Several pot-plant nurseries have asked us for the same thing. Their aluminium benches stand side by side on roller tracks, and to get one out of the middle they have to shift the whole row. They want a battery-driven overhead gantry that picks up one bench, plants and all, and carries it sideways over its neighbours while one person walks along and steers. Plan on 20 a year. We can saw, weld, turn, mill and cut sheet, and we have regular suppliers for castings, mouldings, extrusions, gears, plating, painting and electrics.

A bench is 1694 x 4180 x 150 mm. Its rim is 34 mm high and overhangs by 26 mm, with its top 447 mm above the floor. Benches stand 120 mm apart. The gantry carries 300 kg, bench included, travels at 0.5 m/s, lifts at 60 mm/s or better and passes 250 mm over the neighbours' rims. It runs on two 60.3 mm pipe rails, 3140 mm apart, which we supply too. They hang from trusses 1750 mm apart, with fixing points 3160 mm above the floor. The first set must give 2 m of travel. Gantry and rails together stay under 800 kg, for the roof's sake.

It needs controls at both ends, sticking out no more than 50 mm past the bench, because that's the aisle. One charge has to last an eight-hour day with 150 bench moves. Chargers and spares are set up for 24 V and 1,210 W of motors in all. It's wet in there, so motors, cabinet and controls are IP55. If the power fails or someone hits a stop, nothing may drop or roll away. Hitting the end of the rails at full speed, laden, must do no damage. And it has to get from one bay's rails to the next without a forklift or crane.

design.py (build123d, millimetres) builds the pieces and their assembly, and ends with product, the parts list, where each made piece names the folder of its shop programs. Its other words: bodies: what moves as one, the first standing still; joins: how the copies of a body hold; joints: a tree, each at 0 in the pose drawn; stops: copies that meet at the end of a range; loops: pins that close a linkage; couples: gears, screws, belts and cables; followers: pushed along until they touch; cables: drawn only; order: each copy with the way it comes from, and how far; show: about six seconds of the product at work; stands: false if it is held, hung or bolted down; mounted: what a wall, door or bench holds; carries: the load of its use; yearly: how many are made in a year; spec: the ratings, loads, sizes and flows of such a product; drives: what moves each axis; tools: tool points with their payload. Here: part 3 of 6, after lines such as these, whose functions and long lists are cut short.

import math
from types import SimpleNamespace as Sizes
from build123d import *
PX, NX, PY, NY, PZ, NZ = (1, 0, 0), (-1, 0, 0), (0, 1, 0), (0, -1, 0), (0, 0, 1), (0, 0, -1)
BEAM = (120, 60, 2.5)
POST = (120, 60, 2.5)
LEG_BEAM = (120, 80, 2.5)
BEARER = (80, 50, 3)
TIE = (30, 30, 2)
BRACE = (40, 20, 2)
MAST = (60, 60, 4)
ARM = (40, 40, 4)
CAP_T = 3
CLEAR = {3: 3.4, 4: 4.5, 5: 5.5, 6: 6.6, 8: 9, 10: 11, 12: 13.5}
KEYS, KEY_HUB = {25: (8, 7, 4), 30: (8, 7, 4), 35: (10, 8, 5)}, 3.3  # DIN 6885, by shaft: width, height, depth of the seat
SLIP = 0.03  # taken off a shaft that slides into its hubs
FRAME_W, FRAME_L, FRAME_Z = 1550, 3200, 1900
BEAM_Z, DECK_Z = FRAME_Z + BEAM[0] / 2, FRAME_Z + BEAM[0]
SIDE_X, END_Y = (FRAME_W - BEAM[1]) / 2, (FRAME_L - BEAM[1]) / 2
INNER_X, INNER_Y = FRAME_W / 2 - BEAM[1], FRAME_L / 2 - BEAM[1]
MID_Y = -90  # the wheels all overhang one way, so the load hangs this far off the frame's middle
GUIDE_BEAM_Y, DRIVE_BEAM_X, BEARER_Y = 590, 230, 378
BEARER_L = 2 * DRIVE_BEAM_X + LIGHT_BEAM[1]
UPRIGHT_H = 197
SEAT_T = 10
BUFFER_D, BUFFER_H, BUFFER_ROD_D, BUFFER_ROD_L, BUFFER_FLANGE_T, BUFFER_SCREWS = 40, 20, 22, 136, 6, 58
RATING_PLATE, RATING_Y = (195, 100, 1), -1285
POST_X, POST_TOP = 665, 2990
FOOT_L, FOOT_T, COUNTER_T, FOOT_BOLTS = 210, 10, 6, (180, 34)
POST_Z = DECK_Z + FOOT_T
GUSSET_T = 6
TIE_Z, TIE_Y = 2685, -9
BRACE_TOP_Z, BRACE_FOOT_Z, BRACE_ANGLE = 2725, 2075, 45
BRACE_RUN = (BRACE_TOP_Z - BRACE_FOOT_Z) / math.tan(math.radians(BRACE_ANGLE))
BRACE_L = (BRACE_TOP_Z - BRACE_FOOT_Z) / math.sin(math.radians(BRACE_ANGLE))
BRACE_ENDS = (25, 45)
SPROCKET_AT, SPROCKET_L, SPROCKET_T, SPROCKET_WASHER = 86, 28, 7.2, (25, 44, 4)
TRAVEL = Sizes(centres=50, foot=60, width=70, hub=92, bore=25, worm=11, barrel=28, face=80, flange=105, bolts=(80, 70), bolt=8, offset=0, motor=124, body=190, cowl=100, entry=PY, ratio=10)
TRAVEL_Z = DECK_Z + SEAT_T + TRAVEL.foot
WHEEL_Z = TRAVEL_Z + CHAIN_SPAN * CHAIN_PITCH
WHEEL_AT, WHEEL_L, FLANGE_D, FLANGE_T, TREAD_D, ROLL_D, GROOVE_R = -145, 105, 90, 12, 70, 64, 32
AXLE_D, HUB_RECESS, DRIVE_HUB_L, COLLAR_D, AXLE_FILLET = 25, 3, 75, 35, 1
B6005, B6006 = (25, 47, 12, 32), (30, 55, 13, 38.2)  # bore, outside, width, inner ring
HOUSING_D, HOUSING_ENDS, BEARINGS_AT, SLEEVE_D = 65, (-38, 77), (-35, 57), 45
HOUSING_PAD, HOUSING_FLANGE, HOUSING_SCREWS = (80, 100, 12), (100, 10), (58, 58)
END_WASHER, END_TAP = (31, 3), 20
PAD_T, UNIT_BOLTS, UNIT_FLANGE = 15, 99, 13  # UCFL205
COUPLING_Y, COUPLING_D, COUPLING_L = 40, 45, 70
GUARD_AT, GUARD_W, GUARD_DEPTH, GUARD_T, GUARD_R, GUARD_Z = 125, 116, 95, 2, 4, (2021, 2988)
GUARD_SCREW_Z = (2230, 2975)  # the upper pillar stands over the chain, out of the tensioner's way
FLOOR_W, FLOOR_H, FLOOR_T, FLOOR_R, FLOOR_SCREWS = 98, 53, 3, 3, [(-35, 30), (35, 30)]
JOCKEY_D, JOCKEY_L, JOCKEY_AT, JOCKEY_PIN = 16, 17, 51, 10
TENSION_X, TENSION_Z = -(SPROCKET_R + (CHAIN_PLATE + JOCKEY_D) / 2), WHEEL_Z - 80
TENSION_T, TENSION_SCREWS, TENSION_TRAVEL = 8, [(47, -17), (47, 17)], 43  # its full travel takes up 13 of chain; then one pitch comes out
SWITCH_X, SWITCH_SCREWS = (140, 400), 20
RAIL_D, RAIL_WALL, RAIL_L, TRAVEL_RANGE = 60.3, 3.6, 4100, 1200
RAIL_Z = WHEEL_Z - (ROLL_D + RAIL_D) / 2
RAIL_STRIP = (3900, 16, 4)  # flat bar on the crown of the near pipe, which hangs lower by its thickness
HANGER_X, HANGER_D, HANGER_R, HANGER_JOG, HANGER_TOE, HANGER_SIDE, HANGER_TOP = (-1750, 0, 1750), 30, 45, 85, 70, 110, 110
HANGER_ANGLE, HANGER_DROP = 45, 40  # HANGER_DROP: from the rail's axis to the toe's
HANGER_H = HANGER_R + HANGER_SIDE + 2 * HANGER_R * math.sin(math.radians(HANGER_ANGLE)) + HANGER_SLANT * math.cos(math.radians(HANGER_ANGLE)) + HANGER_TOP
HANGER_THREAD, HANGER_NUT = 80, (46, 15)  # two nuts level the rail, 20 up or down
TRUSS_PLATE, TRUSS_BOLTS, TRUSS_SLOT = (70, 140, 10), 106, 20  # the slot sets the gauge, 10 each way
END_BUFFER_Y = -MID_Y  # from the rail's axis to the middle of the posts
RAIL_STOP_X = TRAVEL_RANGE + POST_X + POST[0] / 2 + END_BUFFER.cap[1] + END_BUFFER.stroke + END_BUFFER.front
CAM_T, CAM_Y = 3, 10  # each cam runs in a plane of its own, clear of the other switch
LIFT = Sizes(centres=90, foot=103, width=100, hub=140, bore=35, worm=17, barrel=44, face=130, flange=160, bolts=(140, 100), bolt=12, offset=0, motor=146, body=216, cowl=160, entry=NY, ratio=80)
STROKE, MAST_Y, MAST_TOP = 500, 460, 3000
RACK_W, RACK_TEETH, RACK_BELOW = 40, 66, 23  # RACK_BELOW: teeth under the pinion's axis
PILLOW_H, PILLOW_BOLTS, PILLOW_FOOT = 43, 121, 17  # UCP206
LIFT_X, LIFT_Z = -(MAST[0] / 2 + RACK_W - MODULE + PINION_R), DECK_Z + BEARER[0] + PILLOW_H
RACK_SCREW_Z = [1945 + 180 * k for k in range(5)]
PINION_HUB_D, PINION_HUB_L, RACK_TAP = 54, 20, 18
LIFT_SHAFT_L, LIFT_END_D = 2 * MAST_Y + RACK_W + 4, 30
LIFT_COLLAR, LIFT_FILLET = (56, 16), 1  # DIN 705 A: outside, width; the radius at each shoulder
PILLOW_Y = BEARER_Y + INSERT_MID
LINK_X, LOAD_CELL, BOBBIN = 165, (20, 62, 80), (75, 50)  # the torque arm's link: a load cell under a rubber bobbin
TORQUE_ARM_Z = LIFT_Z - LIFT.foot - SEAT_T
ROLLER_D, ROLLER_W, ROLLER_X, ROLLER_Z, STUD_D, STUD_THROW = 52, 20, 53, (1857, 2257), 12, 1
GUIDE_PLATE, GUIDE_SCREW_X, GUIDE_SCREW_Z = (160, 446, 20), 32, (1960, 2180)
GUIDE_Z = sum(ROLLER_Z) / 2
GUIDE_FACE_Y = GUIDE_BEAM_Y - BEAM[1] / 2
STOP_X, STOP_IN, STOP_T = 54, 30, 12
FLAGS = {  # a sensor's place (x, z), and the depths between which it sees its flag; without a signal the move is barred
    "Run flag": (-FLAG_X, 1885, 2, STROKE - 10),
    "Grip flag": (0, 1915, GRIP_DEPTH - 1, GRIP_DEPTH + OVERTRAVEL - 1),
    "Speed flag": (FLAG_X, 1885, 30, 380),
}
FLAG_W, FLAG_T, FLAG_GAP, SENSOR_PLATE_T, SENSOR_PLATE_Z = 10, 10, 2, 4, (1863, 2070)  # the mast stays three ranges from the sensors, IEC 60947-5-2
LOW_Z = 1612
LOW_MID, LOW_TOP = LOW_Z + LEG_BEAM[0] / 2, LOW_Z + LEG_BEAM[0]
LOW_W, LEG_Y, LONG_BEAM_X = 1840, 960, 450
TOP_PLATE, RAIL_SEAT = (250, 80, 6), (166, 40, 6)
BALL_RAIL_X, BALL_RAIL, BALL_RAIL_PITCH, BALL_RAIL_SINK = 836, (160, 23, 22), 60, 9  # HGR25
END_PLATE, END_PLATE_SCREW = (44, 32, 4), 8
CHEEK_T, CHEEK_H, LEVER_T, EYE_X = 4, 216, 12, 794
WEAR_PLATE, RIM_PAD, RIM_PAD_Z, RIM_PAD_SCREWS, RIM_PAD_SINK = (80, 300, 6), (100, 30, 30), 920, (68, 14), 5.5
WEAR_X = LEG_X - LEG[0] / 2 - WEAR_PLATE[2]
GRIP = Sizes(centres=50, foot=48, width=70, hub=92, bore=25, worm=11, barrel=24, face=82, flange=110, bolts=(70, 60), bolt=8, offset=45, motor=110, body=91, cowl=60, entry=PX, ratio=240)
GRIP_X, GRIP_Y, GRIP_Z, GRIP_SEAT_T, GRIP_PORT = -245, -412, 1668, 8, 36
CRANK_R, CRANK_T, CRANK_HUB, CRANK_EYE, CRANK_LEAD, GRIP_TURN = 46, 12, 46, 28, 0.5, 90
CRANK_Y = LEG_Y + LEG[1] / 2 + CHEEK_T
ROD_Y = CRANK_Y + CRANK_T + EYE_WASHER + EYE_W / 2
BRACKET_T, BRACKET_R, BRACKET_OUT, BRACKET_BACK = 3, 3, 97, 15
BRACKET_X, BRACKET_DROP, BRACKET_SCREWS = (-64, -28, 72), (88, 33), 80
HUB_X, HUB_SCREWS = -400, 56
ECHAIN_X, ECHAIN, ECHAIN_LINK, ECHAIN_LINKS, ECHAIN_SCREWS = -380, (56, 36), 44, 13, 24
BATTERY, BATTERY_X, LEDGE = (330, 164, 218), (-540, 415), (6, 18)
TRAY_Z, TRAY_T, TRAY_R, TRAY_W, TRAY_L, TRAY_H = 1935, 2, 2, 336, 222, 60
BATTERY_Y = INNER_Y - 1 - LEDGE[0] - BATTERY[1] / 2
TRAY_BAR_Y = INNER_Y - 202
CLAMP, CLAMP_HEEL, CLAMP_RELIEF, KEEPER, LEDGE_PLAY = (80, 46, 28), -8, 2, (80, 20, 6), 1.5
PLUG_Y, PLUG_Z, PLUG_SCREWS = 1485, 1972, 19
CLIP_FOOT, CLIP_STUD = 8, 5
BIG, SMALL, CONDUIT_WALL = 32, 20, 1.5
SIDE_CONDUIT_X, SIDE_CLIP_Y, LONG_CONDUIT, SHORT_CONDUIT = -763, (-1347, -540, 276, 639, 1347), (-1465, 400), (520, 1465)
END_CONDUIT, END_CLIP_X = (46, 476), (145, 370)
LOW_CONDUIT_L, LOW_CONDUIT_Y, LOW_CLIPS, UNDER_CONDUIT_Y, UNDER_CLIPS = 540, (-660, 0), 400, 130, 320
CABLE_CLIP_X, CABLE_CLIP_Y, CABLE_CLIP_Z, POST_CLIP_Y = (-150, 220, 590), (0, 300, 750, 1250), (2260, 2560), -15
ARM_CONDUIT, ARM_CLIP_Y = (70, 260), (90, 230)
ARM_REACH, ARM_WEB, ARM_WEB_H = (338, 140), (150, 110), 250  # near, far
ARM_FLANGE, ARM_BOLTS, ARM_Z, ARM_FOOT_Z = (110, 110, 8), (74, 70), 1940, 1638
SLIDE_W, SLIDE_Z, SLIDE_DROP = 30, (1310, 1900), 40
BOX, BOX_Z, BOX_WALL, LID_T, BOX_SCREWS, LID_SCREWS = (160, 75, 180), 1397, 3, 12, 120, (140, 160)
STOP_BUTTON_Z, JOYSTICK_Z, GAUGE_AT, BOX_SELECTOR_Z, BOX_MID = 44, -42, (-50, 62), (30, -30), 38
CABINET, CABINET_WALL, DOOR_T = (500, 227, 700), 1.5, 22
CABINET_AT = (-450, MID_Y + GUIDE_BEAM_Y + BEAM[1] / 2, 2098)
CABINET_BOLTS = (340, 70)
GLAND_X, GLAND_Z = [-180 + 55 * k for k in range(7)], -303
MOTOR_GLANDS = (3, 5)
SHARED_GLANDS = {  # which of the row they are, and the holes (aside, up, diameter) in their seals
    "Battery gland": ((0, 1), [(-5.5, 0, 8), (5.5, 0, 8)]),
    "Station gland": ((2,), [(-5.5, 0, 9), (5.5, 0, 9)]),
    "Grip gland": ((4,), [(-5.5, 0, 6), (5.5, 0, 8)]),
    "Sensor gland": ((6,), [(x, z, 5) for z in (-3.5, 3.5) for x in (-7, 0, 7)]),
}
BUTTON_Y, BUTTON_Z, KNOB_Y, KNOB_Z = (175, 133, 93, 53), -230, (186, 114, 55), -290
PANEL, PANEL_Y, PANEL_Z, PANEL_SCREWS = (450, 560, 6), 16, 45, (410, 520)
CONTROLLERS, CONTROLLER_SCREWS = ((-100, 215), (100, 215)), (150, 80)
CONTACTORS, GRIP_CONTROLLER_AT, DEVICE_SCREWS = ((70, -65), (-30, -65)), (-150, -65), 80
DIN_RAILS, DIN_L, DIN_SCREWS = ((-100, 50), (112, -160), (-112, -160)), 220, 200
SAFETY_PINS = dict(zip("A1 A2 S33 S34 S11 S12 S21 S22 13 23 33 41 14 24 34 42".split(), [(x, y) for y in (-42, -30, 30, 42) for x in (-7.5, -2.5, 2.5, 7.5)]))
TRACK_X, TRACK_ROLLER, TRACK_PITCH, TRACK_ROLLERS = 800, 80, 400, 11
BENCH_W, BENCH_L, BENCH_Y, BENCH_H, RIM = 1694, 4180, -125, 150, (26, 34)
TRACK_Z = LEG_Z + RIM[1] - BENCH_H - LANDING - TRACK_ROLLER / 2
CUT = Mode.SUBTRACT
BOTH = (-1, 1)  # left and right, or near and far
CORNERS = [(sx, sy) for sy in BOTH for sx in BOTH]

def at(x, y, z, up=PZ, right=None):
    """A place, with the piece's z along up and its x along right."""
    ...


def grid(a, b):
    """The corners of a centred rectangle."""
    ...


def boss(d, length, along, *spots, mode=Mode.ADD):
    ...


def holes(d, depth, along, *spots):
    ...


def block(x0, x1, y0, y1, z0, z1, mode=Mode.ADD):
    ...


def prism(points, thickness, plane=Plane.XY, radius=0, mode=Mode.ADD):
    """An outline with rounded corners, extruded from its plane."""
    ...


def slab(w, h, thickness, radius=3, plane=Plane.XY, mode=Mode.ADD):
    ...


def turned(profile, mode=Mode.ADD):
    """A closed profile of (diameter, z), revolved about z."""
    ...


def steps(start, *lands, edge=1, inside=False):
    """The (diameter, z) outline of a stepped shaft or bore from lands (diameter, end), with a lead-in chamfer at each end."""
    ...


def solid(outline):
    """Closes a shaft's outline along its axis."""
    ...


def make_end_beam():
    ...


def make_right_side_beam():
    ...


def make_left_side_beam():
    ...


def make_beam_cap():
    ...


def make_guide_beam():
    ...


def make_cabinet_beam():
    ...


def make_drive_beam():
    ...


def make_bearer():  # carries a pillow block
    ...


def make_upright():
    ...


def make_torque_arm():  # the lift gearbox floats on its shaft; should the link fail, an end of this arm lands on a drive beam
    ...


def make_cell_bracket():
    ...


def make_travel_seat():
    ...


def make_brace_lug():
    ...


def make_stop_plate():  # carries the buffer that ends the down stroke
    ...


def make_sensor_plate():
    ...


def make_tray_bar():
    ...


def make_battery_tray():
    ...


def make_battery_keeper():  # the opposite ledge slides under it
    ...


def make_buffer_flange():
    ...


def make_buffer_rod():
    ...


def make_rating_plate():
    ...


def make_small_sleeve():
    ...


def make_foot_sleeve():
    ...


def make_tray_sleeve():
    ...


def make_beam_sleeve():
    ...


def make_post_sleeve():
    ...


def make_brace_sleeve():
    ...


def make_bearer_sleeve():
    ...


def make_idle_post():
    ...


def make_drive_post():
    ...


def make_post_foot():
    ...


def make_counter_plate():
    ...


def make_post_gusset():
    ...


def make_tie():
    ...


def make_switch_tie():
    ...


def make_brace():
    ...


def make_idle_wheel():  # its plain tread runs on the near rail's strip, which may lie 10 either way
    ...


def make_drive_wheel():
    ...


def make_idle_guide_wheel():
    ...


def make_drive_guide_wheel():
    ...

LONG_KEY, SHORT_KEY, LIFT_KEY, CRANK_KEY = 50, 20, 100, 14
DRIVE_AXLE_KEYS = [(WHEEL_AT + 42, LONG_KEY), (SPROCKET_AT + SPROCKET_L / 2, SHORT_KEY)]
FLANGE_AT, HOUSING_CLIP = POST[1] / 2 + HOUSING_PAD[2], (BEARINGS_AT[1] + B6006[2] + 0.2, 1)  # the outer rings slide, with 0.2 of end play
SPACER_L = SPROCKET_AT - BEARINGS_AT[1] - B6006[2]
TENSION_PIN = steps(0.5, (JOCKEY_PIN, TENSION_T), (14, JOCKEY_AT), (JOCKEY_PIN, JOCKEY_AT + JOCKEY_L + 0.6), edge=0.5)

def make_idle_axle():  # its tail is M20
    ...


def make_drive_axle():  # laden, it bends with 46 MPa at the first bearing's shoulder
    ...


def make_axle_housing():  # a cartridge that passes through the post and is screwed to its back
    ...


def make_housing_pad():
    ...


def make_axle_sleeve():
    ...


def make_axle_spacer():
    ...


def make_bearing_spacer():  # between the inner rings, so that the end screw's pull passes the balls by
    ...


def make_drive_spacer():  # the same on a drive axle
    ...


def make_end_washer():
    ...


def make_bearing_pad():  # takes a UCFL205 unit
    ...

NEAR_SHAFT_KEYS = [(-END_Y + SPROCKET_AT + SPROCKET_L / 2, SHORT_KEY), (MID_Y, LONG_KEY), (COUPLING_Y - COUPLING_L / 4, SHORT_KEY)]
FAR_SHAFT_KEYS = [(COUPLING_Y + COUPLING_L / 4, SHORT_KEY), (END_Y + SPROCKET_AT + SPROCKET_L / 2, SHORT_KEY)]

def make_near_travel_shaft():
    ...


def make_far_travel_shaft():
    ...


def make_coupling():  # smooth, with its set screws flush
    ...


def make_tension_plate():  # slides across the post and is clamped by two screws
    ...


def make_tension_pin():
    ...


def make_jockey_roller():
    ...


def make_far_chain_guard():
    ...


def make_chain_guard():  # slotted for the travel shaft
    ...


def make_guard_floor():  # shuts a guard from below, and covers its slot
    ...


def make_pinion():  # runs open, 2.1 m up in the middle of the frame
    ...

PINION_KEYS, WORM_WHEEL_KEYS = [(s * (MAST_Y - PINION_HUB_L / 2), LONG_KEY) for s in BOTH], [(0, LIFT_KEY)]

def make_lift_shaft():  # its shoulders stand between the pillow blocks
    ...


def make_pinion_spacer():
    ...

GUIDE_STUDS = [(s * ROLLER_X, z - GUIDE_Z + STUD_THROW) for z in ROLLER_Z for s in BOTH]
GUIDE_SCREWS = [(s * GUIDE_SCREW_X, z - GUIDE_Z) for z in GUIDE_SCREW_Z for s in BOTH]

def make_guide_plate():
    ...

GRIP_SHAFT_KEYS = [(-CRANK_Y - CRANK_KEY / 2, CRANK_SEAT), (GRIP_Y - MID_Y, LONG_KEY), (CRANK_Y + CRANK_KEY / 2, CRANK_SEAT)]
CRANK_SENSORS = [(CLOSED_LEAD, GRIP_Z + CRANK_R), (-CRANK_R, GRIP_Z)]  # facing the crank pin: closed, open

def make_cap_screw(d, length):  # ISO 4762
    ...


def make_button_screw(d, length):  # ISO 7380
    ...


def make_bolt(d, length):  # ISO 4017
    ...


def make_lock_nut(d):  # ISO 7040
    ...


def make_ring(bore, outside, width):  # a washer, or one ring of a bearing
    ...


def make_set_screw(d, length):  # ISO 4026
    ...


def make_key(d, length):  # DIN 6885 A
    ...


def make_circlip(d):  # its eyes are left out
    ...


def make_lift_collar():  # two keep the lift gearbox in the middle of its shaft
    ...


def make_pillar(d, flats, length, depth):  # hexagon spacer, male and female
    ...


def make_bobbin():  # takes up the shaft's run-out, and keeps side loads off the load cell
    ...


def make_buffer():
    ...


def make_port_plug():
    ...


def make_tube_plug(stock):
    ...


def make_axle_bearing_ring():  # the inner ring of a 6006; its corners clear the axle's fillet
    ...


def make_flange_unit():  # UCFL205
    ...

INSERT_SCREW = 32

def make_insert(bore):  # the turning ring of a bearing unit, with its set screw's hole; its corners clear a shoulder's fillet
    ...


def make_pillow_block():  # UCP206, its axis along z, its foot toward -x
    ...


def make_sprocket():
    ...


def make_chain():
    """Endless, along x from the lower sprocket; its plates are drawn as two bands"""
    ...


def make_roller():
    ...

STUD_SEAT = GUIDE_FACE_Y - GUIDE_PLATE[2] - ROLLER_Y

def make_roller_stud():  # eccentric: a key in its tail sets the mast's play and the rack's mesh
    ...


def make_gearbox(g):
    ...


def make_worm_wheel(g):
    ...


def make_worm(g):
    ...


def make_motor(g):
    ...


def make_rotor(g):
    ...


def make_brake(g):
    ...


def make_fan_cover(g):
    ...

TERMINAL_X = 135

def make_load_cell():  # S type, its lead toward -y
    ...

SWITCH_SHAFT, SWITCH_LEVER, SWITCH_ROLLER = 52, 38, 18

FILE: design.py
def make_switch_lever():
    with BuildPart() as p:
        boss(8, 28, PZ, (0, SWITCH_SHAFT, 20))
        slab(12, SWITCH_LEVER + 12, 4, 5, Plane((0, SWITCH_SHAFT + SWITCH_LEVER / 2, 46)))
        boss(SWITCH_ROLLER, 12, PZ, (0, SWITCH_SHAFT + SWITCH_LEVER, 50))
    return p.part


def make_energy_chain(links):
    """An end bracket and the links that never roll; the rolling bend is among the cables"""
    w, t = ECHAIN
    with BuildPart() as p:
        block(-w / 2, w / 2, -4, 0, -12, 36)
        block(-w / 2, w / 2, -t, 0, 36, 36 + links * ECHAIN_LINK)
        block(6 - w / 2, w / 2 - 6, 4 - t, -4, 36, 36 + links * ECHAIN_LINK, CUT)
        with Locations(*[(0, -t / 2, 36 + (k + 0.5) * ECHAIN_LINK) for k in range(links)]):
            Box(w - 12, t, ECHAIN_LINK / 2, mode=CUT)
            Cylinder(5, w, rotation=(0, 90, 0), mode=CUT)
        holes(CLEAR[5], 4, NY, *[(s * ECHAIN_SCREWS / 2, 0, 0) for s in BOTH])
    return p.part


DEVICE_FOOT = 4


def make_controller():
    with BuildPart() as p:
        slab(165, 100, DEVICE_FOOT, 4)
        slab(134, 96, 46, 6)
        boss(10, 58, PZ, *[(x, -32, 0) for x in (-45, -15, 15, 45)])  # B+, B-, M1, M2
        block(-25, 25, 24, 38, 46, 56)  # signal socket
        holes(CLEAR[4], DEVICE_FOOT, PZ, *[(x, y, 0) for x, y in grid(*CONTROLLER_SCREWS)])
    return p.part


def make_grip_controller():
    with BuildPart() as p:
        slab(94, 70, DEVICE_FOOT, 4)
        slab(68, 66, 30, 4)
        holes(4, 6, NZ, *[(x, s * 25, 30) for x in (-18, -6, 6, 18) for s in BOTH])  # B+, B-, M1, M2; signals
        holes(CLEAR[4], DEVICE_FOOT, PZ, *[(s * DEVICE_SCREWS / 2, 0, 0) for s in BOTH])
    return p.part


def make_contactor():
    with BuildPart() as p:
        slab(94, 40, DEVICE_FOOT, 4)
        boss(46, 50, PZ, (0, 0, 0))
        slab(60, 44, 24, 4, Plane.XY.offset(50))
        boss(8, 16, PZ, *[(s * 18, 0, 74) for s in BOTH])
        holes(CLEAR[4], DEVICE_FOOT, PZ, *[(s * DEVICE_SCREWS / 2, 0, 0) for s in BOTH])
    return p.part


def make_fuse():
    with BuildPart() as p:
        slab(94, 36, DEVICE_FOOT, 4)
        slab(66, 32, 28, 4)
        boss(8, 40, PZ, *[(s * 24, 0, 0) for s in BOTH])
        holes(CLEAR[4], DEVICE_FOOT, PZ, *[(s * DEVICE_SCREWS / 2, 0, 0) for s in BOTH])
    return p.part


def make_din_rail():  # EN 60715, 35 x 7.5
    half = [(13.5, 0), (13.5, 6.5), (17.5, 6.5), (17.5, 7.5), (12.5, 7.5), (12.5, 1)]
    with BuildPart() as p:
        prism(half + [(-y, z) for y, z in half[::-1]], DIN_L, Plane.YZ.offset(-DIN_L / 2))
        holes(CLEAR[4], 1, PZ, *[(s * DIN_SCREWS / 2, 0, 0) for s in BOTH])
    return p.part


def rail_foot(length):
    block(-length / 2, length / 2, -17.5, 17.5, 6.5, 7.5, CUT)
    block(-length / 2, length / 2, -15.5, 15.5, 0, 7.5, CUT)


def make_logic_controller():
    with BuildPart() as p:
        block(-90, 90, -45, 45, 4, 42)
        block(-90, 90, -23, 23, 42, 60)
        holes(4, 6, NZ, *[(x, s * 36, 42) for x in range(-84, 85, 12) for s in BOTH])
        rail_foot(180)
    return p.part


def make_safety_relay():
    with BuildPart() as p:
        block(-11.25, 11.25, -50, 50, 4, 80)
        block(-11.25, 11.25, -22, 22, 80, 114)
        holes(3.5, 6, NZ, *[(x, y, 80) for x, y in SAFETY_PINS.values()])
        rail_foot(22.5)
    return p.part


def make_terminal_strip():
    with BuildPart() as p:
        prism([(-26, 4), (26, 4), (26, 32), (14, 48), (-14, 48), (-26, 32)], 180, Plane.YZ.offset(-90))
        holes(4, 8, NZ, *[(x, s * 8, 48) for x in range(-84, 85, 12) for s in BOTH])
        rail_foot(180)
    return p.part


def make_bench():
    """Its rim's top is at z = 0."""
    inner_w, inner_l = BENCH_W - 2 * RIM[0] - 6, BENCH_L - 30
    with BuildPart() as p:
        block(-BENCH_W / 2, BENCH_W / 2, -BENCH_L / 2, BENCH_L / 2, -BENCH_H, 0)
        block(-inner_w / 2, inner_w / 2, -inner_l / 2, inner_l / 2, -BENCH_H, 0, CUT)
        for s in BOTH:
            block(s * BENCH_W / 2, s * (BENCH_W / 2 - RIM[0]), -BENCH_L / 2, BENCH_L / 2, -BENCH_H, -RIM[1], CUT)
            block(s * (TRACK_X - 20), s * inner_w / 2, -BENCH_L / 2, BENCH_L / 2, -BENCH_H, 4 - BENCH_H)
        with Locations(*[(0, inner_l * k / 8, -74) for k in range(-3, 4)]):
            Box(inner_w, 30, 40)
        with Locations(*[(inner_w * (k / 32 - 0.5), 0, -52) for k in range(1, 32)]):
            Box(5, inner_l, 4)
        with Locations(*[(0, inner_l * (k / 80 - 0.5), -47.5) for k in range(1, 80)]):
            Box(inner_w, 5, 4)
    return p.part


TRACK_AXLES = [(s * TRACK_X, TRACK_PITCH * (k - TRACK_ROLLERS // 2)) for s in BOTH for k in range(TRACK_ROLLERS)]


def make_track():
    top = TRACK_Z - TRACK_ROLLER
    with BuildPart() as p:
        for s in BOTH:
            block(s * (TRACK_X - 25), s * (TRACK_X + 25), -BENCH_L / 2, BENCH_L / 2, 50, top)
        for y in (-1500, 0, 1500):
            block(-TRACK_X - 25, TRACK_X + 25, y - 25, y + 25, 0, 50)
        with BuildSketch(*[Plane.YZ.offset(sx * TRACK_X + s * 18) for sx, s in CORNERS]):
            with GridLocations(TRACK_PITCH, 0, TRACK_ROLLERS, 1):
                Polygon((-40, top), (40, top), (10, TRACK_Z + 14), (-10, TRACK_Z + 14), align=None)
        extrude(amount=2, both=True)
    return p.part


def make_track_roller():
    with BuildPart() as p:
        turned(solid(steps(-16, (20, -13), (TRACK_ROLLER, 13), (20, 16))))
    return p.part


# ---------------------------------------------------------------- places
def copies(piece, places):
    return [place * piece for place in places]


def facing(s):
    """Half a turn about z where s is negative."""
    return Rot(0, 0, 0 if s > 0 else 180)


def crosswise(x, y, z, sx, t):
    """An upright plate centred on y, its own x toward sx."""
    return at(x, y + sx * t / 2, z, (0, -sx, 0), (sx, 0, 0))


def lengthwise(x, y, z, sy, t):
    """An upright plate centred on x, its own x toward sy."""
    return at(x - sy * t / 2, y, z, (sy, 0, 0), (0, sy, 0))


def axle(x, y, z, sy=1):
    """An axis along y, with its keyway up."""
    return at(x, y, z, (0, sy, 0), PZ)


def keys(frame, d, seats, length):
    return [frame * at(d / 2 - KEYS[d][2], 0, z, PX, PZ) for z, size in seats if size == length]


def circlips(frame, faces):
    return [frame * at(0, 0, z, (0, 0, side)) for z, side in faces]


def on_shaft(d, length, z, way):
    """A set screw whose tip bears on a shaft along z."""
    r = (d - SLIP) / 2 + length
    return at(way[0] * r, way[1] * r, z, way, PZ)


def rod_frames(sx, sy):
    """A rod's eyes at the crank and at the leg, each looking away from the rod, and its middle."""
    y = MID_Y + sy * ROD_Y
    crank, leg = Vector(GRIP_X, y, GRIP_Z - sx * CRANK_R), Vector(sx * EYE_X, y, GRIP_Z)
    way = (leg - crank).normalized()
    return [Location(Plane(spot, x_dir=way.cross(Vector(PY)), z_dir=s * way)) for spot, s in ((crank, -1), (leg, 1), ((crank + leg) / 2, 1))]


FLIP = Rot(180, 0, 0)
POSTS = [Pos(sx * POST_X, sy * END_Y, 0) for sx, sy in CORNERS]
BRACES = [post * Pos(sx * (POST[0] + BRACE[1]) / 2, 0, BRACE_TOP_Z) * Rot(0, 0, -90 * sy) * Rot(0, BRACE_ANGLE, 0) for post, (sx, sy) in zip(POSTS, CORNERS)]
IDLERS, DRIVERS = [[axle(sx * POST_X, sy * END_Y, WHEEL_Z) for sy in BOTH] for sx in BOTH]
CHAIN_FEET = [axle(POST_X, sy * END_Y, TRAVEL_Z) for sy in BOTH]

IDLER_BEARINGS = [a * Pos(0, 0, WHEEL_AT + z) for a in IDLERS for z in (HUB_RECESS, WHEEL_L - HUB_RECESS - B6005[2])]
AXLE_BEARINGS = [a * Pos(0, 0, z) for a in DRIVERS for z in BEARINGS_AT]
AXLE_ENDS = [a * Pos(0, 0, WHEEL_AT + HUB_RECESS) * FLIP for a in IDLERS + DRIVERS] + [a * Pos(0, 0, SPROCKET_AT + SPROCKET_L) for a in DRIVERS]
SPROCKETS = [a * Pos(0, 0, SPROCKET_AT) for a in DRIVERS + CHAIN_FEET]
TENSIONERS = [post * at(TENSION_X, POST[1] / 2, TENSION_Z, PY) for post in POSTS[1::2]]
TENSION_SEATS = [t * Pos(*spot) for t in TENSIONERS for spot in TENSION_SCREWS]
PILLARS = [post * at(0, POST[1] / 2, z, PY) for post in POSTS[1::2] for z in GUARD_SCREW_Z]
GUARDS = [post * at(0, GUARD_AT + GUARD_T, GUARD_Z[0], NY) for post in POSTS[1::2]]
RAILS = [Pos(0, MID_Y - END_Y, RAIL_Z - RAIL_STRIP[2]), Pos(0, MID_Y + END_Y, RAIL_Z)]
RAIL_ENDS = [rail * at(sx * RAIL_L / 2, 0, 0, (sx, 0, 0)) for rail in RAILS for sx in BOTH]
END_BUFFERS = [rail * at(sx * RAIL_STOP_X, END_BUFFER_Y, 0, (-sx, 0, 0)) for rail in RAILS for sx in BOTH]
HANGERS = [rail * Pos(x, 0, -HANGER_DROP) for rail in RAILS for x in HANGER_X]
TRUSS_PLATES = [hanger * Pos(0, 0, HANGER_H - (HANGER_THREAD + TRUSS_PLATE[2]) / 2) for hanger in HANGERS]
TRAVEL_AXIS, LIFT_AXIS, GRIP_AXIS = axle(POST_X, 0, TRAVEL_Z), axle(LIFT_X, MID_Y, LIFT_Z), axle(GRIP_X, MID_Y, GRIP_Z)
TRAVEL_BOX, LIFT_BOX, GRIP_BOX = Pos(POST_X, MID_Y, TRAVEL_Z), Pos(LIFT_X, MID_Y, LIFT_Z), at(GRIP_X, GRIP_Y, GRIP_Z, NX, NZ)
TRAVEL_MOTOR = TRAVEL_BOX * at(-TRAVEL.face, 0, TRAVEL.centres, NX, PZ)
LIFT_MOTOR = LIFT_BOX * at(-LIFT.face, 0, LIFT.centres, NX, PZ) * Rot(0, 0, -45)
GRIP_MOTOR = GRIP_BOX * at(-GRIP.face, 0, GRIP.centres + GRIP.offset, NX, NY)
KEYED = [*[(a, AXLE_D, DRIVE_AXLE_KEYS) for a in DRIVERS], (TRAVEL_AXIS, TRAVEL.bore, NEAR_SHAFT_KEYS + FAR_SHAFT_KEYS), (LIFT_AXIS, LIFT_END_D, PINION_KEYS), (GRIP_AXIS, GRIP.bore, GRIP_SHAFT_KEYS)]
CELL = Pos(LINK_X, MID_Y, FRAME_Z)
PADS = [a * Pos(0, 0, POST[1] / 2) for a in CHAIN_FEET] + [at(GRIP_X, MID_Y + sy * (LEG_Y - LEG_BEAM[1] / 2), GRIP_Z, (0, -sy, 0), (sy, 0, 0)) for sy in BOTH]
UNITS = [pad * Pos(0, 0, PAD_T) for pad in PADS]
INSERTS = [unit * Rot(0, 0, 90) for unit in UNITS]
PILLOWS = [axle(LIFT_X, MID_Y + sy * PILLOW_Y, LIFT_Z, -sy) for sy in BOTH]
LIFT_COLLARS = [axle(LIFT_X, MID_Y + sy * LIFT.hub / 2, LIFT_Z, sy) for sy in BOTH]
PINIONS = [axle(LIFT_X, MID_Y + sy * (MAST_Y + RACK_W / 2), LIFT_Z, -sy) for sy in BOTH]
MASTS = [Pos(0, MID_Y + sy * MAST_Y, 0) for sy in BOTH]
MAST_FACES = [mast * facing(-sy) * Pos(0, -MAST[1] / 2, 0) for mast, sy in zip(MASTS, BOTH)]
GUIDES = [crosswise(0, MID_Y + sy * (GUIDE_FACE_Y - GUIDE_PLATE[2] / 2), GUIDE_Z, -sy, GUIDE_PLATE[2]) for sy in BOTH]
STUDS = [guide * Pos(x, y, -STUD_SEAT) for guide in GUIDES for x, y in GUIDE_STUDS]
ROLLERS = [stud * Pos(0, -STUD_THROW) for stud in STUDS]
BEARER_TOP = DECK_Z + BEARER[0]
BUFFERS = [Pos(sx * SIDE_X, MID_Y + sy * LEG_Y, FRAME_Z - BUFFER_FLANGE_T) for sx, sy in CORNERS]
LEGS = [Pos(0, MID_Y + sy * LEG_Y, 0) * facing(sx) for sx, sy in CORNERS]
RIM_PADS = [leg * at(WEAR_X, 0, RIM_PAD_Z, NX, NY) for leg in LEGS]
END_PLATES = [leg * lengthwise(BALL_RAIL_X + s * BALL_RAIL[0] / 2, 0, LOW_Z - RAIL_SEAT[2] - END_PLATE_SCREW, s, 0) for leg in LEGS for s in BOTH]
CRANKS = [axle(GRIP_X, MID_Y + sy * CRANK_Y, GRIP_Z, sy) for sy in BOTH]
RODS = [rod_frames(sx, sy) for sx, sy in CORNERS]
PINS = [at(*eye.position, (0, sy, 0)) for frames, (_, sy) in zip(RODS, CORNERS) for eye in frames[:2]]
BRACKET_AT = Pos(GRIP_X, MID_Y - LEG_Y, LOW_TOP)
SENSOR_PLATE_Y = BEARER_Y - BEARER[1] / 2 - SENSOR_PLATE_T
FLAG_PLACES = {name: MASTS[1] * Pos(x, -(MAST[1] + FLAG_T) / 2, z + start) for name, (x, z, start, _) in FLAGS.items()}
SENSOR_SEATS = [(at(x, MID_Y + SENSOR_PLATE_Y, z, NY), SENSOR_PLATE_T, MAST_Y - MAST[1] / 2 - FLAG_T - FLAG_GAP - SENSOR_PLATE_Y) for x, z, *_ in FLAGS.values()]  # place, plate, reach
SENSOR_SEATS += [(BRACKET_AT * at(x, -BRACKET_OUT, z - LOW_TOP, NY), BRACKET_T, 9) for x, z in CRANK_SENSORS]
SENSORS = [seat * Pos(0, 0, -reach) for seat, _, reach in SENSOR_SEATS]
SENSOR_NUTS = [seat * side for seat, t, _ in SENSOR_SEATS for side in (at(0, 0, -t, NZ), Pos())]
SWITCH_SEATS = [at(x, END_Y + TIE_Y - TIE[1] / 2, TIE_Z, NY) for x in SWITCH_X]
SWITCHES = [SWITCH_SEATS[0] * Pos(0, 0, 2 * CAM_Y), SWITCH_SEATS[1]]
ECHAIN_ENDS = [Pos(ECHAIN_X, MID_Y + GUIDE_FACE_Y, BEAM_Z + 30), Pos(ECHAIN_X, MID_Y + MAST_Y - BEAM[1] / 2, LOW_MID + 30)]
BATTERIES = [Pos(x, sy * BATTERY_Y, TRAY_Z + TRAY_T) * facing(-sy) for sy in BOTH for x in BATTERY_X]
POLE_TOP = TRAY_Z + TRAY_T + BATTERY[2] + 12
POLES = [Pos(x + s * TERMINAL_X, sy * BATTERY_Y, POLE_TOP) for x in BATTERY_X for s in BOTH for sy in BOTH]
CLAMPS = [Pos(x, sy * TRAY_BAR_Y, TRAY_Z + TRAY_T) * facing(sy) for sy in BOTH for x in BATTERY_X]
PLUGS = [at(-FRAME_W / 2, sy * PLUG_Y, PLUG_Z, NX, (0, sy, 0)) for sy in BOTH]
BIG_Z, SMALL_RISE = DECK_Z + CLIP_FOOT + BIG / 2, CLIP_FOOT + SMALL / 2
ARMS = [Pos(0, sy * FRAME_L / 2, 0) * facing(-sy) for sy in BOTH]
DROPS = [arm * Pos(0, ARM[1] / 2 - reach, 0) for arm, reach in zip(ARMS, ARM_REACH)]
SLIDE_Y = ARM[1] / 2 - ARM[2] - SLIDE_W / 2
BOXES = [drop * Pos(0, SLIDE_Y - SLIDE_W / 2, BOX_Z) for drop in DROPS]
LIDS = [box * at(0, -BOX[1] - LID_T, 0, NY) for box in BOXES]
STOPS, JOYSTICKS, GAUGES = [[lid * Pos(*spot) for lid in LIDS] for spot in ((0, STOP_BUTTON_Z), (0, JOYSTICK_Z), GAUGE_AT)]
BOX_SELECTORS = [box * at(BOX[0] / 2, -BOX_MID, z, PX) for box in BOXES for z in BOX_SELECTOR_Z]
BOX_GLANDS = [box * Pos(0, -BOX_MID, BOX[2] / 2) for box in BOXES]
CAB = Pos(*CABINET_AT)
BUTTONS = [CAB * at(-CABINET[0] / 2, y, BUTTON_Z, NX) for y in BUTTON_Y]
KNOBS = [CAB * at(-CABINET[0] / 2, y, KNOB_Z, NX) for y in KNOB_Y]
GLAND_ROW = [CAB * at(x, 0, GLAND_Z, NY) for x in GLAND_X]
CAB_GLANDS, SHARED = [GLAND_ROW[k] for k in MOTOR_GLANDS], {name: [GLAND_ROW[k] for k in row] for name, (row, _) in SHARED_GLANDS.items()}
ON_PANEL = CAB * at(0, PANEL_Y + PANEL[2], PANEL_Z, PY, NX)
LARGE_CLIPS = [at(SIDE_CONDUIT_X, y, DECK_Z, PZ, PY) for y in SIDE_CLIP_Y] + [Pos(-x, sy * END_Y, DECK_Z) for sy in BOTH for x in END_CLIP_X]
SMALL_CLIPS = [*[at(-LONG_BEAM_X, y + s * LOW_CLIPS / 2, LOW_TOP, PZ, PY) for y in LOW_CONDUIT_Y for s in BOTH], *[at(-DRIVE_BEAM_X, UNDER_CONDUIT_Y + s * UNDER_CLIPS / 2, FRAME_Z, NZ, PY) for s in BOTH],
               *[Pos(x, sy * END_Y, DECK_Z) for sy in BOTH for x in END_CLIP_X], *[ARMS[0] * at(0, -y, ARM_Z + ARM[0] / 2, PZ, PY) for y in ARM_CLIP_Y]]
CABLE_CLIPS = [*[at(x, MID_Y + GUIDE_BEAM_Y, FRAME_Z, NZ) for x in CABLE_CLIP_X], *[at(INNER_X, y, BEAM_Z, NX) for y in CABLE_CLIP_Y], *[POSTS[3] * at(-POST[0] / 2, POST_CLIP_Y, z, NX, PZ) for z in CABLE_CLIP_Z],
               *[at(DRIVE_BEAM_X, UNDER_CONDUIT_Y + s * UNDER_CLIPS / 2, FRAME_Z, NZ, PY) for s in BOTH]]
CONDUITS = {  # name: length, places
    "Long conduit": (LONG_CONDUIT[1] - LONG_CONDUIT[0], [at(SIDE_CONDUIT_X, LONG_CONDUIT[0], BIG_Z, PY)]),
    "Short conduit": (SHORT_CONDUIT[1] - SHORT_CONDUIT[0], [at(SIDE_CONDUIT_X, SHORT_CONDUIT[0], BIG_Z, PY)]),
    "End conduit": (END_CONDUIT[1] - END_CONDUIT[0], [at(-END_CONDUIT[0], sy * END_Y, BIG_Z, NX) for sy in BOTH]),
    "Motor conduit": (LOW_CONDUIT_L, [*[at(-LONG_BEAM_X, y - LOW_CONDUIT_L / 2, LOW_TOP + SMALL_RISE, PY) for y in LOW_CONDUIT_Y], at(-DRIVE_BEAM_X, UNDER_CONDUIT_Y - LOW_CONDUIT_L / 2, FRAME_Z - SMALL_RISE, PY)]),
    "Battery conduit": (END_CONDUIT[1] - END_CONDUIT[0], [at(END_CONDUIT[0], sy * END_Y, DECK_Z + SMALL_RISE, PX) for sy in BOTH]),
    "Arm conduit": (ARM_CONDUIT[1] - ARM_CONDUIT[0], [ARMS[0] * at(0, -ARM_CONDUIT[0], ARM_Z + ARM[0] / 2 + SMALL_RISE, NY)]),
}
MOUTHS = [place * end for length, places in CONDUITS.values() for place in places for end in (FLIP, Pos(0, 0, length))]
RIVET_SEATS = {
    3: [plug * Pos(0, s * PLUG_SCREWS / 2) for plug in PLUGS for s in BOTH],
    4: [seat * Pos(s * SWITCH_SCREWS / 2, 0) for seat in SWITCH_SEATS for s in BOTH],
    5: [*[Pos(x + s * span / 2, MID_Y - LEG_Y, LOW_TOP) for x, span in ((GRIP_X, BRACKET_SCREWS), (HUB_X, HUB_SCREWS)) for s in BOTH],
        *[end * at(s * ECHAIN_SCREWS / 2, 0, 0, NY) for end in ECHAIN_ENDS for s in BOTH], *LARGE_CLIPS, *SMALL_CLIPS, *CABLE_CLIPS],
    6: [*[b * at(0, s * BUFFER_SCREWS / 2, BUFFER_FLANGE_T, NZ) for b in BUFFERS for s in BOTH], *PILLARS, *TENSION_SEATS],
}

if __name__ == "__main__":
    assembly = Compound(children=[
        # Upper frame
        *copies(make_end_beam(), [Pos(0, sy * END_Y, BEAM_Z) for sy in BOTH]),  # End beam
        Pos(-SIDE_X, 0, BEAM_Z) * make_left_side_beam(),  # Left side beam-1
        Pos(SIDE_X, 0, BEAM_Z) * make_right_side_beam(),  # Right side beam-1
        Pos(0, MID_Y - GUIDE_BEAM_Y, BEAM_Z) * make_guide_beam(),  # Guide beam-1
        Pos(0, MID_Y + GUIDE_BEAM_Y, BEAM_Z) * make_cabinet_beam(),  # Cabinet beam-1
        *copies(make_drive_beam(), [Pos(sx * DRIVE_BEAM_X, MID_Y, BEAM_Z) for sx in BOTH]),  # Drive beam
        *copies(make_bearer(), [Pos(0, MID_Y + sy * BEARER_Y, DECK_Z + BEARER[0] / 2) for sy in BOTH]),  # Bearer
        *copies(make_tube_plug(BEARER), [at(sx * BEARER_L / 2, MID_Y + sy * BEARER_Y, DECK_Z + BEARER[0] / 2, (sx, 0, 0), PZ) for sx, sy in CORNERS]),  # Bearer plug
        *copies(make_upright(), [Pos(0, MID_Y + sy * GUIDE_BEAM_Y, DECK_Z) for sy in BOTH]),  # Upright
        *copies(make_beam_cap(), [at(sx * (FRAME_W / 2 - CAP_T), sy * END_Y, BEAM_Z, (sx, 0, 0), PZ) for sx, sy in CORNERS] + [post * Pos(0, 0, POST_TOP - CAP_T) for post in POSTS] + [Pos(0, MID_Y + sy * GUIDE_BEAM_Y, DECK_Z + UPRIGHT_H) for sy in BOTH]),  # Beam cap
        CELL * Pos(0, 0, -SEAT_T) * make_cell_bracket(),  # Cell bracket-1
        Pos(POST_X, MID_Y, DECK_Z) * make_travel_seat(),  # Travel seat-1
        *copies(make_brace_lug(), [lengthwise(sx * (POST_X + POST[0] / 2 - GUSSET_T / 2), sy * (END_Y - BRACE_RUN), BRACE_FOOT_Z, sy, GUSSET_T) for sx, sy in CORNERS]),  # Brace lug
        *copies(make_stop_plate(), [mast * at(STOP_X, -sy * STOP_IN, BEARER_TOP + (1 - sy) * STOP_T / 2, (0, 0, sy)) for mast, sy in zip(MASTS, BOTH)]),  # Stop plate
        at(0, MID_Y + BEARER_Y - BEARER[1] / 2, SENSOR_PLATE_Z[0], NY) * make_sensor_plate(),  # Sensor plate-1
        *copies(make_tray_bar(), [Pos(0, sy * TRAY_BAR_Y, TRAY_Z - TIE[0] / 2) for sy in BOTH]),  # Tray bar
        *copies(make_battery_tray(), [Pos(x, sy * INNER_Y, TRAY_Z) * facing(-sy) for sy in BOTH for x in BATTERY_X]),  # Battery tray
        *copies(make_battery_keeper(), [at(x, sy * INNER_Y, TRAY_Z + TRAY_T + LEDGE[1] + LEDGE_PLAY + KEEPER[1] / 2, (0, -sy, 0)) for sy in BOTH for x in BATTERY_X]),  # Battery keeper
        *copies(make_beam_sleeve(), [arm * at(x, 0, BEAM_Z + z, PY) for arm in ARMS for x, z in grid(*ARM_BOLTS)] + [guide * Pos(x, y, GUIDE_PLATE[2]) for guide in GUIDES for x, y in GUIDE_SCREWS]),  # Beam sleeve
        *copies(make_small_sleeve(), [mast * at(MAST[0] / 2, 0, z, NX) for mast in MASTS for z in RACK_SCREW_Z] + [at(CABINET_AT[0] + x, CABINET_AT[1], BEAM_Z + z, NY) for x, z in grid(*CABINET_BOLTS)]),  # Small sleeve
        *copies(make_bearer_sleeve(), [Pos(LIFT_X + s * PILLOW_BOLTS / 2, MID_Y + sy * BEARER_Y, DECK_Z) for s, sy in CORNERS]),  # Bearer sleeve
        *copies(make_foot_sleeve(), [post * Pos(x, y, FRAME_Z) for post in POSTS for x, y in grid(*FOOT_BOLTS)]),  # Foot sleeve
        *copies(make_tray_sleeve(), [clamp * at(0, 0, -TRAY_T, NZ) for clamp in CLAMPS]),  # Tray sleeve
        at(-FRAME_W / 2, RATING_Y, BEAM_Z, NX) * make_rating_plate(),  # Rating plate-1
        *copies(make_buffer_flange(), BUFFERS),  # Buffer flange
        *copies(make_buffer_rod(), [b * Pos(0, 0, -BUFFER_ROD_L) for b in BUFFERS]),  # Buffer rod
        *copies(make_cap_screw(6, 20), [b * at(0, s * BUFFER_SCREWS / 2, 0, NZ) for b in BUFFERS for s in BOTH]),  # Buffer screw
        *copies(make_buffer(), [b * at(0, 0, -BUFFER_ROD_L, NZ) for b in BUFFERS] + [mast * Pos(STOP_X, -sy * STOP_IN, BEARER_TOP + STOP_T) for mast, sy in zip(MASTS, BOTH)]),  # Buffer
        # Portals
        *copies(make_idle_post(), [post * Pos(0, 0, POST_Z) for post in POSTS[::2]]),  # Idle post
        *copies(make_drive_post(), [post * Pos(0, 0, POST_Z) for post in POSTS[1::2]]),  # Drive post
        *copies(make_post_foot(), [post * Pos(0, 0, DECK_Z) for post in POSTS]),  # Post foot
        *copies(make_post_gusset(), [post * crosswise(s * POST[0] / 2, 0, POST_Z, s, GUSSET_T) for post in POSTS for s in BOTH]),  # Post gusset
        *copies(make_counter_plate(), [post * Pos(0, 0, FRAME_Z - COUNTER_T) for post in POSTS]),  # Counter plate
        *copies(make_bolt(8, 150), [post * Pos(x, y, POST_Z) for post in POSTS for x, y in grid(*FOOT_BOLTS)]),  # Post bolt
        *copies(make_lock_nut(8), [post * at(x, y, FRAME_Z - COUNTER_T, NZ) for post in POSTS for x, y in grid(*FOOT_BOLTS)]),  # Post nut
        Pos(0, TIE_Y - END_Y, TIE_Z) * make_tie(),  # Tie-1
        Pos(0, TIE_Y + END_Y, TIE_Z) * make_switch_tie(),  # Switch tie-1
        *copies(make_post_sleeve(), [post * at(POST[0] / 2, 0, BRACE_TOP_Z, NX) for post in POSTS]),  # Post sleeve
        *copies(make_brace(), BRACES),  # Brace
        *copies(make_brace_sleeve(), [brace * at(x, BRACE[1] / 2, 0, NY) for brace in BRACES for x in (0, BRACE_L)]),  # Brace sleeve
        *copies(make_tube_plug(BRACE), [brace * at(x, 0, 0, out, PZ) for brace in BRACES for x, out in ((-BRACE_ENDS[0], NX), (BRACE_L + BRACE_ENDS[1], PX))]),  # Brace plug
        *copies(make_bolt(10, 160), [post * at(sx * (POST[0] / 2 + BRACE[1]), 0, BRACE_TOP_Z, (sx, 0, 0)) for post, (sx, _) in zip(POSTS, CORNERS)]),  # Brace bolt
        *copies(make_bolt(10, 40), [post * at(sx * (POST[0] / 2 + BRACE[1]), -sy * BRACE_RUN, BRACE_FOOT_Z, (sx, 0, 0)) for post, (sx, sy) in zip(POSTS, CORNERS)]),  # Lug bolt
        *copies(make_lock_nut(10), [post * at(sx * x, -sy * y, z, (-sx, 0, 0)) for post, (sx, sy) in zip(POSTS, CORNERS) for x, y, z in ((-POST[0] / 2, 0, BRACE_TOP_Z), (POST[0] / 2 - GUSSET_T, BRACE_RUN, BRACE_FOOT_Z))]),  # Brace nut
        # Wheels
        *copies(make_axle_sleeve(), [a * Pos(0, 0, -POST[1] / 2) for a in IDLERS]),  # Axle sleeve
        *copies(make_housing_pad(), [a * Pos(0, 0, POST[1] / 2) for a in DRIVERS]),  # Housing pad
        *copies(make_axle_housing(), DRIVERS),  # Axle housing
        *copies(make_cap_screw(8, 20), [a * Pos(x, y, FLANGE_AT + HOUSING_FLANGE[1]) for a in DRIVERS for x, y in grid(*HOUSING_SCREWS)]),  # Housing screw
        *copies(make_circlip(B6006[1]), [place for a in DRIVERS for place in circlips(a, [HOUSING_CLIP])]),  # Housing circlip
        *copies(make_idle_axle(), IDLERS),  # Idle axle
        *copies(make_drive_axle(), DRIVERS),  # Drive axle
        IDLERS[0] * Pos(0, 0, WHEEL_AT) * make_idle_wheel(),  # Idle wheel-1
        IDLERS[1] * Pos(0, 0, WHEEL_AT) * make_idle_guide_wheel(),  # Idle guide wheel-1
        DRIVERS[0] * Pos(0, 0, WHEEL_AT) * make_drive_wheel(),  # Drive wheel-1
        DRIVERS[1] * Pos(0, 0, WHEEL_AT) * make_drive_guide_wheel(),  # Drive guide wheel-1
        *copies(make_ring(B6005[0], B6005[3], B6005[2]), IDLER_BEARINGS),  # Wheel bearing inner ring
        *copies(make_ring(B6005[3] + 0.1, B6005[1], B6005[2]), IDLER_BEARINGS),  # Wheel bearing outer ring
        *copies(make_axle_bearing_ring(), AXLE_BEARINGS),  # Axle bearing inner ring
        *copies(make_ring(B6006[3] + 0.1, B6006[1], B6006[2]), AXLE_BEARINGS),  # Axle bearing outer ring
        *copies(make_bearing_spacer(), [b * Pos(0, 0, B6005[2]) for b in IDLER_BEARINGS[::2]]),  # Bearing spacer
        *copies(make_drive_spacer(), [b * Pos(0, 0, B6006[2]) for b in AXLE_BEARINGS[::2]]),  # Drive spacer
        *copies(make_ring(21, 37, 3), [a * Pos(0, 0, POST[1] / 2) for a in IDLERS]),  # Axle washer
        *copies(make_lock_nut(20), [a * Pos(0, 0, POST[1] / 2 + 3) for a in IDLERS]),  # Axle nut
        *copies(make_axle_spacer(), [a * Pos(0, 0, SPROCKET_AT - SPACER_L) for a in DRIVERS]),  # Axle spacer
        *copies(make_end_washer(), AXLE_ENDS),  # End washer
        *copies(make_button_screw(8, 20), [end * Pos(0, 0, END_WASHER[1]) for end in AXLE_ENDS]),  # End screw
        # Travel drive
        TRAVEL_BOX * make_gearbox(TRAVEL),  # Travel gearbox-1
        TRAVEL_AXIS * Pos(0, 0, MID_Y) * make_worm_wheel(TRAVEL),  # Travel worm wheel-1
        TRAVEL_BOX * at(0, 0, TRAVEL.centres, NX) * make_worm(TRAVEL),  # Travel worm-1
        TRAVEL_MOTOR * make_motor(TRAVEL),  # Travel motor-1
        TRAVEL_MOTOR * make_rotor(TRAVEL),  # Travel rotor-1
        TRAVEL_MOTOR * Pos(0, 0, TRAVEL.body) * make_brake(TRAVEL),  # Travel brake-1
        TRAVEL_MOTOR * Pos(0, 0, TRAVEL.body) * make_fan_cover(TRAVEL),  # Travel fan cover-1
        TRAVEL_AXIS * make_near_travel_shaft(),  # Near travel shaft-1
        TRAVEL_AXIS * make_far_travel_shaft(),  # Far travel shaft-1
        TRAVEL_AXIS * Pos(0, 0, COUPLING_Y - COUPLING_L / 2) * make_coupling(),  # Coupling-1
        *copies(make_set_screw(6, 10), [TRAVEL_AXIS * on_shaft(TRAVEL.bore, 10, COUPLING_Y + s * COUPLING_L / 4, NX) for s in BOTH]),  # Coupling screw
        *copies(make_key(AXLE_D, LONG_KEY), [place for keyed in KEYED for place in keys(*keyed, LONG_KEY)]),  # Long key
        *copies(make_key(AXLE_D, SHORT_KEY), [place for keyed in KEYED for place in keys(*keyed, SHORT_KEY)]),  # Short key
        *copies(make_bearing_pad(), PADS),  # Bearing pad
        *copies(make_flange_unit(), UNITS),  # Flange unit
        *copies(make_insert(TRAVEL.bore), INSERTS),  # Flange insert
        *copies(make_ring(13, 24, 2.5), [unit * Pos(s * UNIT_BOLTS / 2, 0, UNIT_FLANGE) for unit in UNITS for s in BOTH]),  # Flange washer
        *copies(make_cap_screw(12, 30), [unit * Pos(s * UNIT_BOLTS / 2, 0, UNIT_FLANGE + 2.5) for unit in UNITS for s in BOTH]),  # Flange screw
        *copies(make_set_screw(6, 6), [i * on_shaft(TRAVEL.bore, 6, INSERT_SCREW, PX) for i in INSERTS] + [i * on_shaft(LIFT_END_D, 6, INSERT_SCREW, PX) for i in PILLOWS]),  # Insert screw
        *copies(make_sprocket(), SPROCKETS),  # Sprocket
        *copies(make_ring(*SPROCKET_WASHER), [s * FLIP for s in SPROCKETS[2:]]),  # Sprocket washer
        *copies(make_set_screw(6, 10), [s * on_shaft(TRAVEL.bore, 10, 20, NX) for s in SPROCKETS]),  # Sprocket screw
        *copies(make_chain(), SPROCKETS[2:]),  # Chain
        *copies(make_tension_plate(), TENSIONERS),  # Tension plate
        *copies(make_tension_pin(), TENSIONERS),  # Tension pin
        *copies(make_jockey_roller(), [t * Pos(0, 0, JOCKEY_AT) for t in TENSIONERS]),  # Jockey roller
        *copies(make_ring(6.4, 12, 1.6), [t * Pos(0, 0, TENSION_PIN[-1][1]) for t in TENSIONERS]),  # Jockey washer

        *copies(make_button_screw(6, 10), [t * Pos(0, 0, TENSION_PIN[-1][1] + 1.6) for t in TENSIONERS]),  # Jockey screw
        *copies(make_ring(6.4, 12, 1.6), [seat * Pos(0, 0, TENSION_T) for seat in TENSION_SEATS]),  # Tension washer
        *copies(make_cap_screw(6, 20), [seat * Pos(0, 0, TENSION_T + 1.6) for seat in TENSION_SEATS]),  # Tension screw
        *copies(make_pillar(6, 10, GUARD_AT - POST[1] / 2, 13), PILLARS),  # Guard pillar
        GUARDS[0] * make_chain_guard(),  # Chain guard-1
        GUARDS[1] * make_far_chain_guard(),  # Far chain guard-1
        *copies(make_guard_floor(), [guard * Pos(0, 0, GUARD_T) for guard in GUARDS]),  # Guard floor
        *copies(make_button_screw(4, 6), [guard * at(x, y, 0, NZ) for guard in GUARDS for x, y in FLOOR_SCREWS]),  # Floor screw
        *copies(make_ring(6.4, 12, 1.6), [post * at(0, GUARD_AT + GUARD_T, z, PY) for post in POSTS[1::2] for z in GUARD_SCREW_Z]),  # Guard washer
        *copies(make_button_screw(6, 12), [post * at(0, GUARD_AT + GUARD_T + 1.6, z, PY) for post in POSTS[1::2] for z in GUARD_SCREW_Z]),  # Guard screw
        at(POST_X, -FRAME_L / 2, TRAVEL_Z, NY) * make_port_plug(),  # Port plug-1
        # Lift
        LIFT_BOX * make_gearbox(LIFT),  # Lift gearbox-1
        LIFT_AXIS * make_worm_wheel(LIFT),  # Lift worm wheel-1
        LIFT_BOX * at(0, 0, LIFT.centres, NX) * make_worm(LIFT),  # Lift worm-1
        LIFT_MOTOR * make_motor(LIFT),  # Lift motor-1
        LIFT_MOTOR * make_rotor(LIFT),  # Lift rotor-1
        LIFT_MOTOR * Pos(0, 0, LIFT.body) * make_brake(LIFT),  # Lift brake-1
        LIFT_MOTOR * Pos(0, 0, LIFT.body) * make_fan_cover(LIFT),  # Lift fan cover-1
        Pos(0, MID_Y, TORQUE_ARM_Z) * make_torque_arm(),  # Torque arm-1
        *copies(make_bolt(12, 30), [at(LIFT_X + x, MID_Y + y, TORQUE_ARM_Z, NZ) for x, y in grid(*LIFT.bolts)]),  # Lift gearbox screw
        CELL * make_load_cell(),  # Load cell-1
        CELL * Pos(0, 0, LOAD_CELL[2]) * make_bobbin(),  # Bobbin-1
        *copies(make_bolt(12, 25), [CELL * at(0, 0, -SEAT_T, NZ), Pos(LINK_X, MID_Y, TORQUE_ARM_Z + SEAT_T)]),  # Link bolt
        *copies(make_cap_screw(8, 20), [at(POST_X + x, MID_Y + y, DECK_Z, NZ) for x, y in grid(*TRAVEL.bolts)] + [at(GRIP_X + x, GRIP_Y + y, LOW_Z, NZ) for x, y in grid(*GRIP.bolts)]),  # Gearbox screw
        LIFT_AXIS * make_lift_shaft(),  # Lift shaft-1
        *copies(make_key(LIFT.bore, LIFT_KEY), keys(LIFT_AXIS, LIFT.bore, WORM_WHEEL_KEYS, LIFT_KEY)),  # Lift key
        *copies(make_lift_collar(), LIFT_COLLARS),  # Lift collar
        *copies(make_set_screw(8, 10), [c * on_shaft(LIFT.bore, 10, LIFT_COLLAR[1] / 2, PX) for c in LIFT_COLLARS]),  # Collar screw
        *copies(make_pillow_block(), PILLOWS),  # Pillow block
        *copies(make_insert(LIFT_END_D), PILLOWS),  # Pillow insert
        *copies(make_ring(13, 24, 2.5), [Pos(LIFT_X + s * PILLOW_BOLTS / 2, MID_Y + sy * BEARER_Y, BEARER_TOP + PILLOW_FOOT) for s, sy in CORNERS]),  # Pillow washer
        *copies(make_cap_screw(12, 120), [Pos(LIFT_X + s * PILLOW_BOLTS / 2, MID_Y + sy * BEARER_Y, BEARER_TOP + PILLOW_FOOT + 2.5) for s, sy in CORNERS]),  # Pillow screw
        *copies(make_lock_nut(12), [at(LIFT_X + s * PILLOW_BOLTS / 2, MID_Y + sy * BEARER_Y, DECK_Z, NZ) for s, sy in CORNERS]),  # Pillow nut
        *copies(make_pinion(), PINIONS),  # Pinion
        *copies(make_pinion_spacer(), [p * Pos(0, 0, RACK_W + PINION_HUB_L) for p in PINIONS]),  # Pinion spacer
        *copies(make_set_screw(6, 10), [p * on_shaft(LIFT_END_D, 10, RACK_W + PINION_HUB_L / 2, NX) for p in PINIONS]),  # Pinion screw
        *copies(make_guide_plate(), GUIDES),  # Guide plate
        *copies(make_ring(10.5, 20, 2), [guide * Pos(x, y, GUIDE_PLATE[2] + BEAM[1]) for guide in GUIDES for x, y in GUIDE_SCREWS]),  # Guide washer
        *copies(make_cap_screw(10, 80), [guide * Pos(x, y, GUIDE_PLATE[2] + BEAM[1] + 2) for guide in GUIDES for x, y in GUIDE_SCREWS]),  # Guide screw
        *copies(make_roller(), ROLLERS),  # Roller
        *copies(make_roller_stud(), STUDS),  # Roller stud
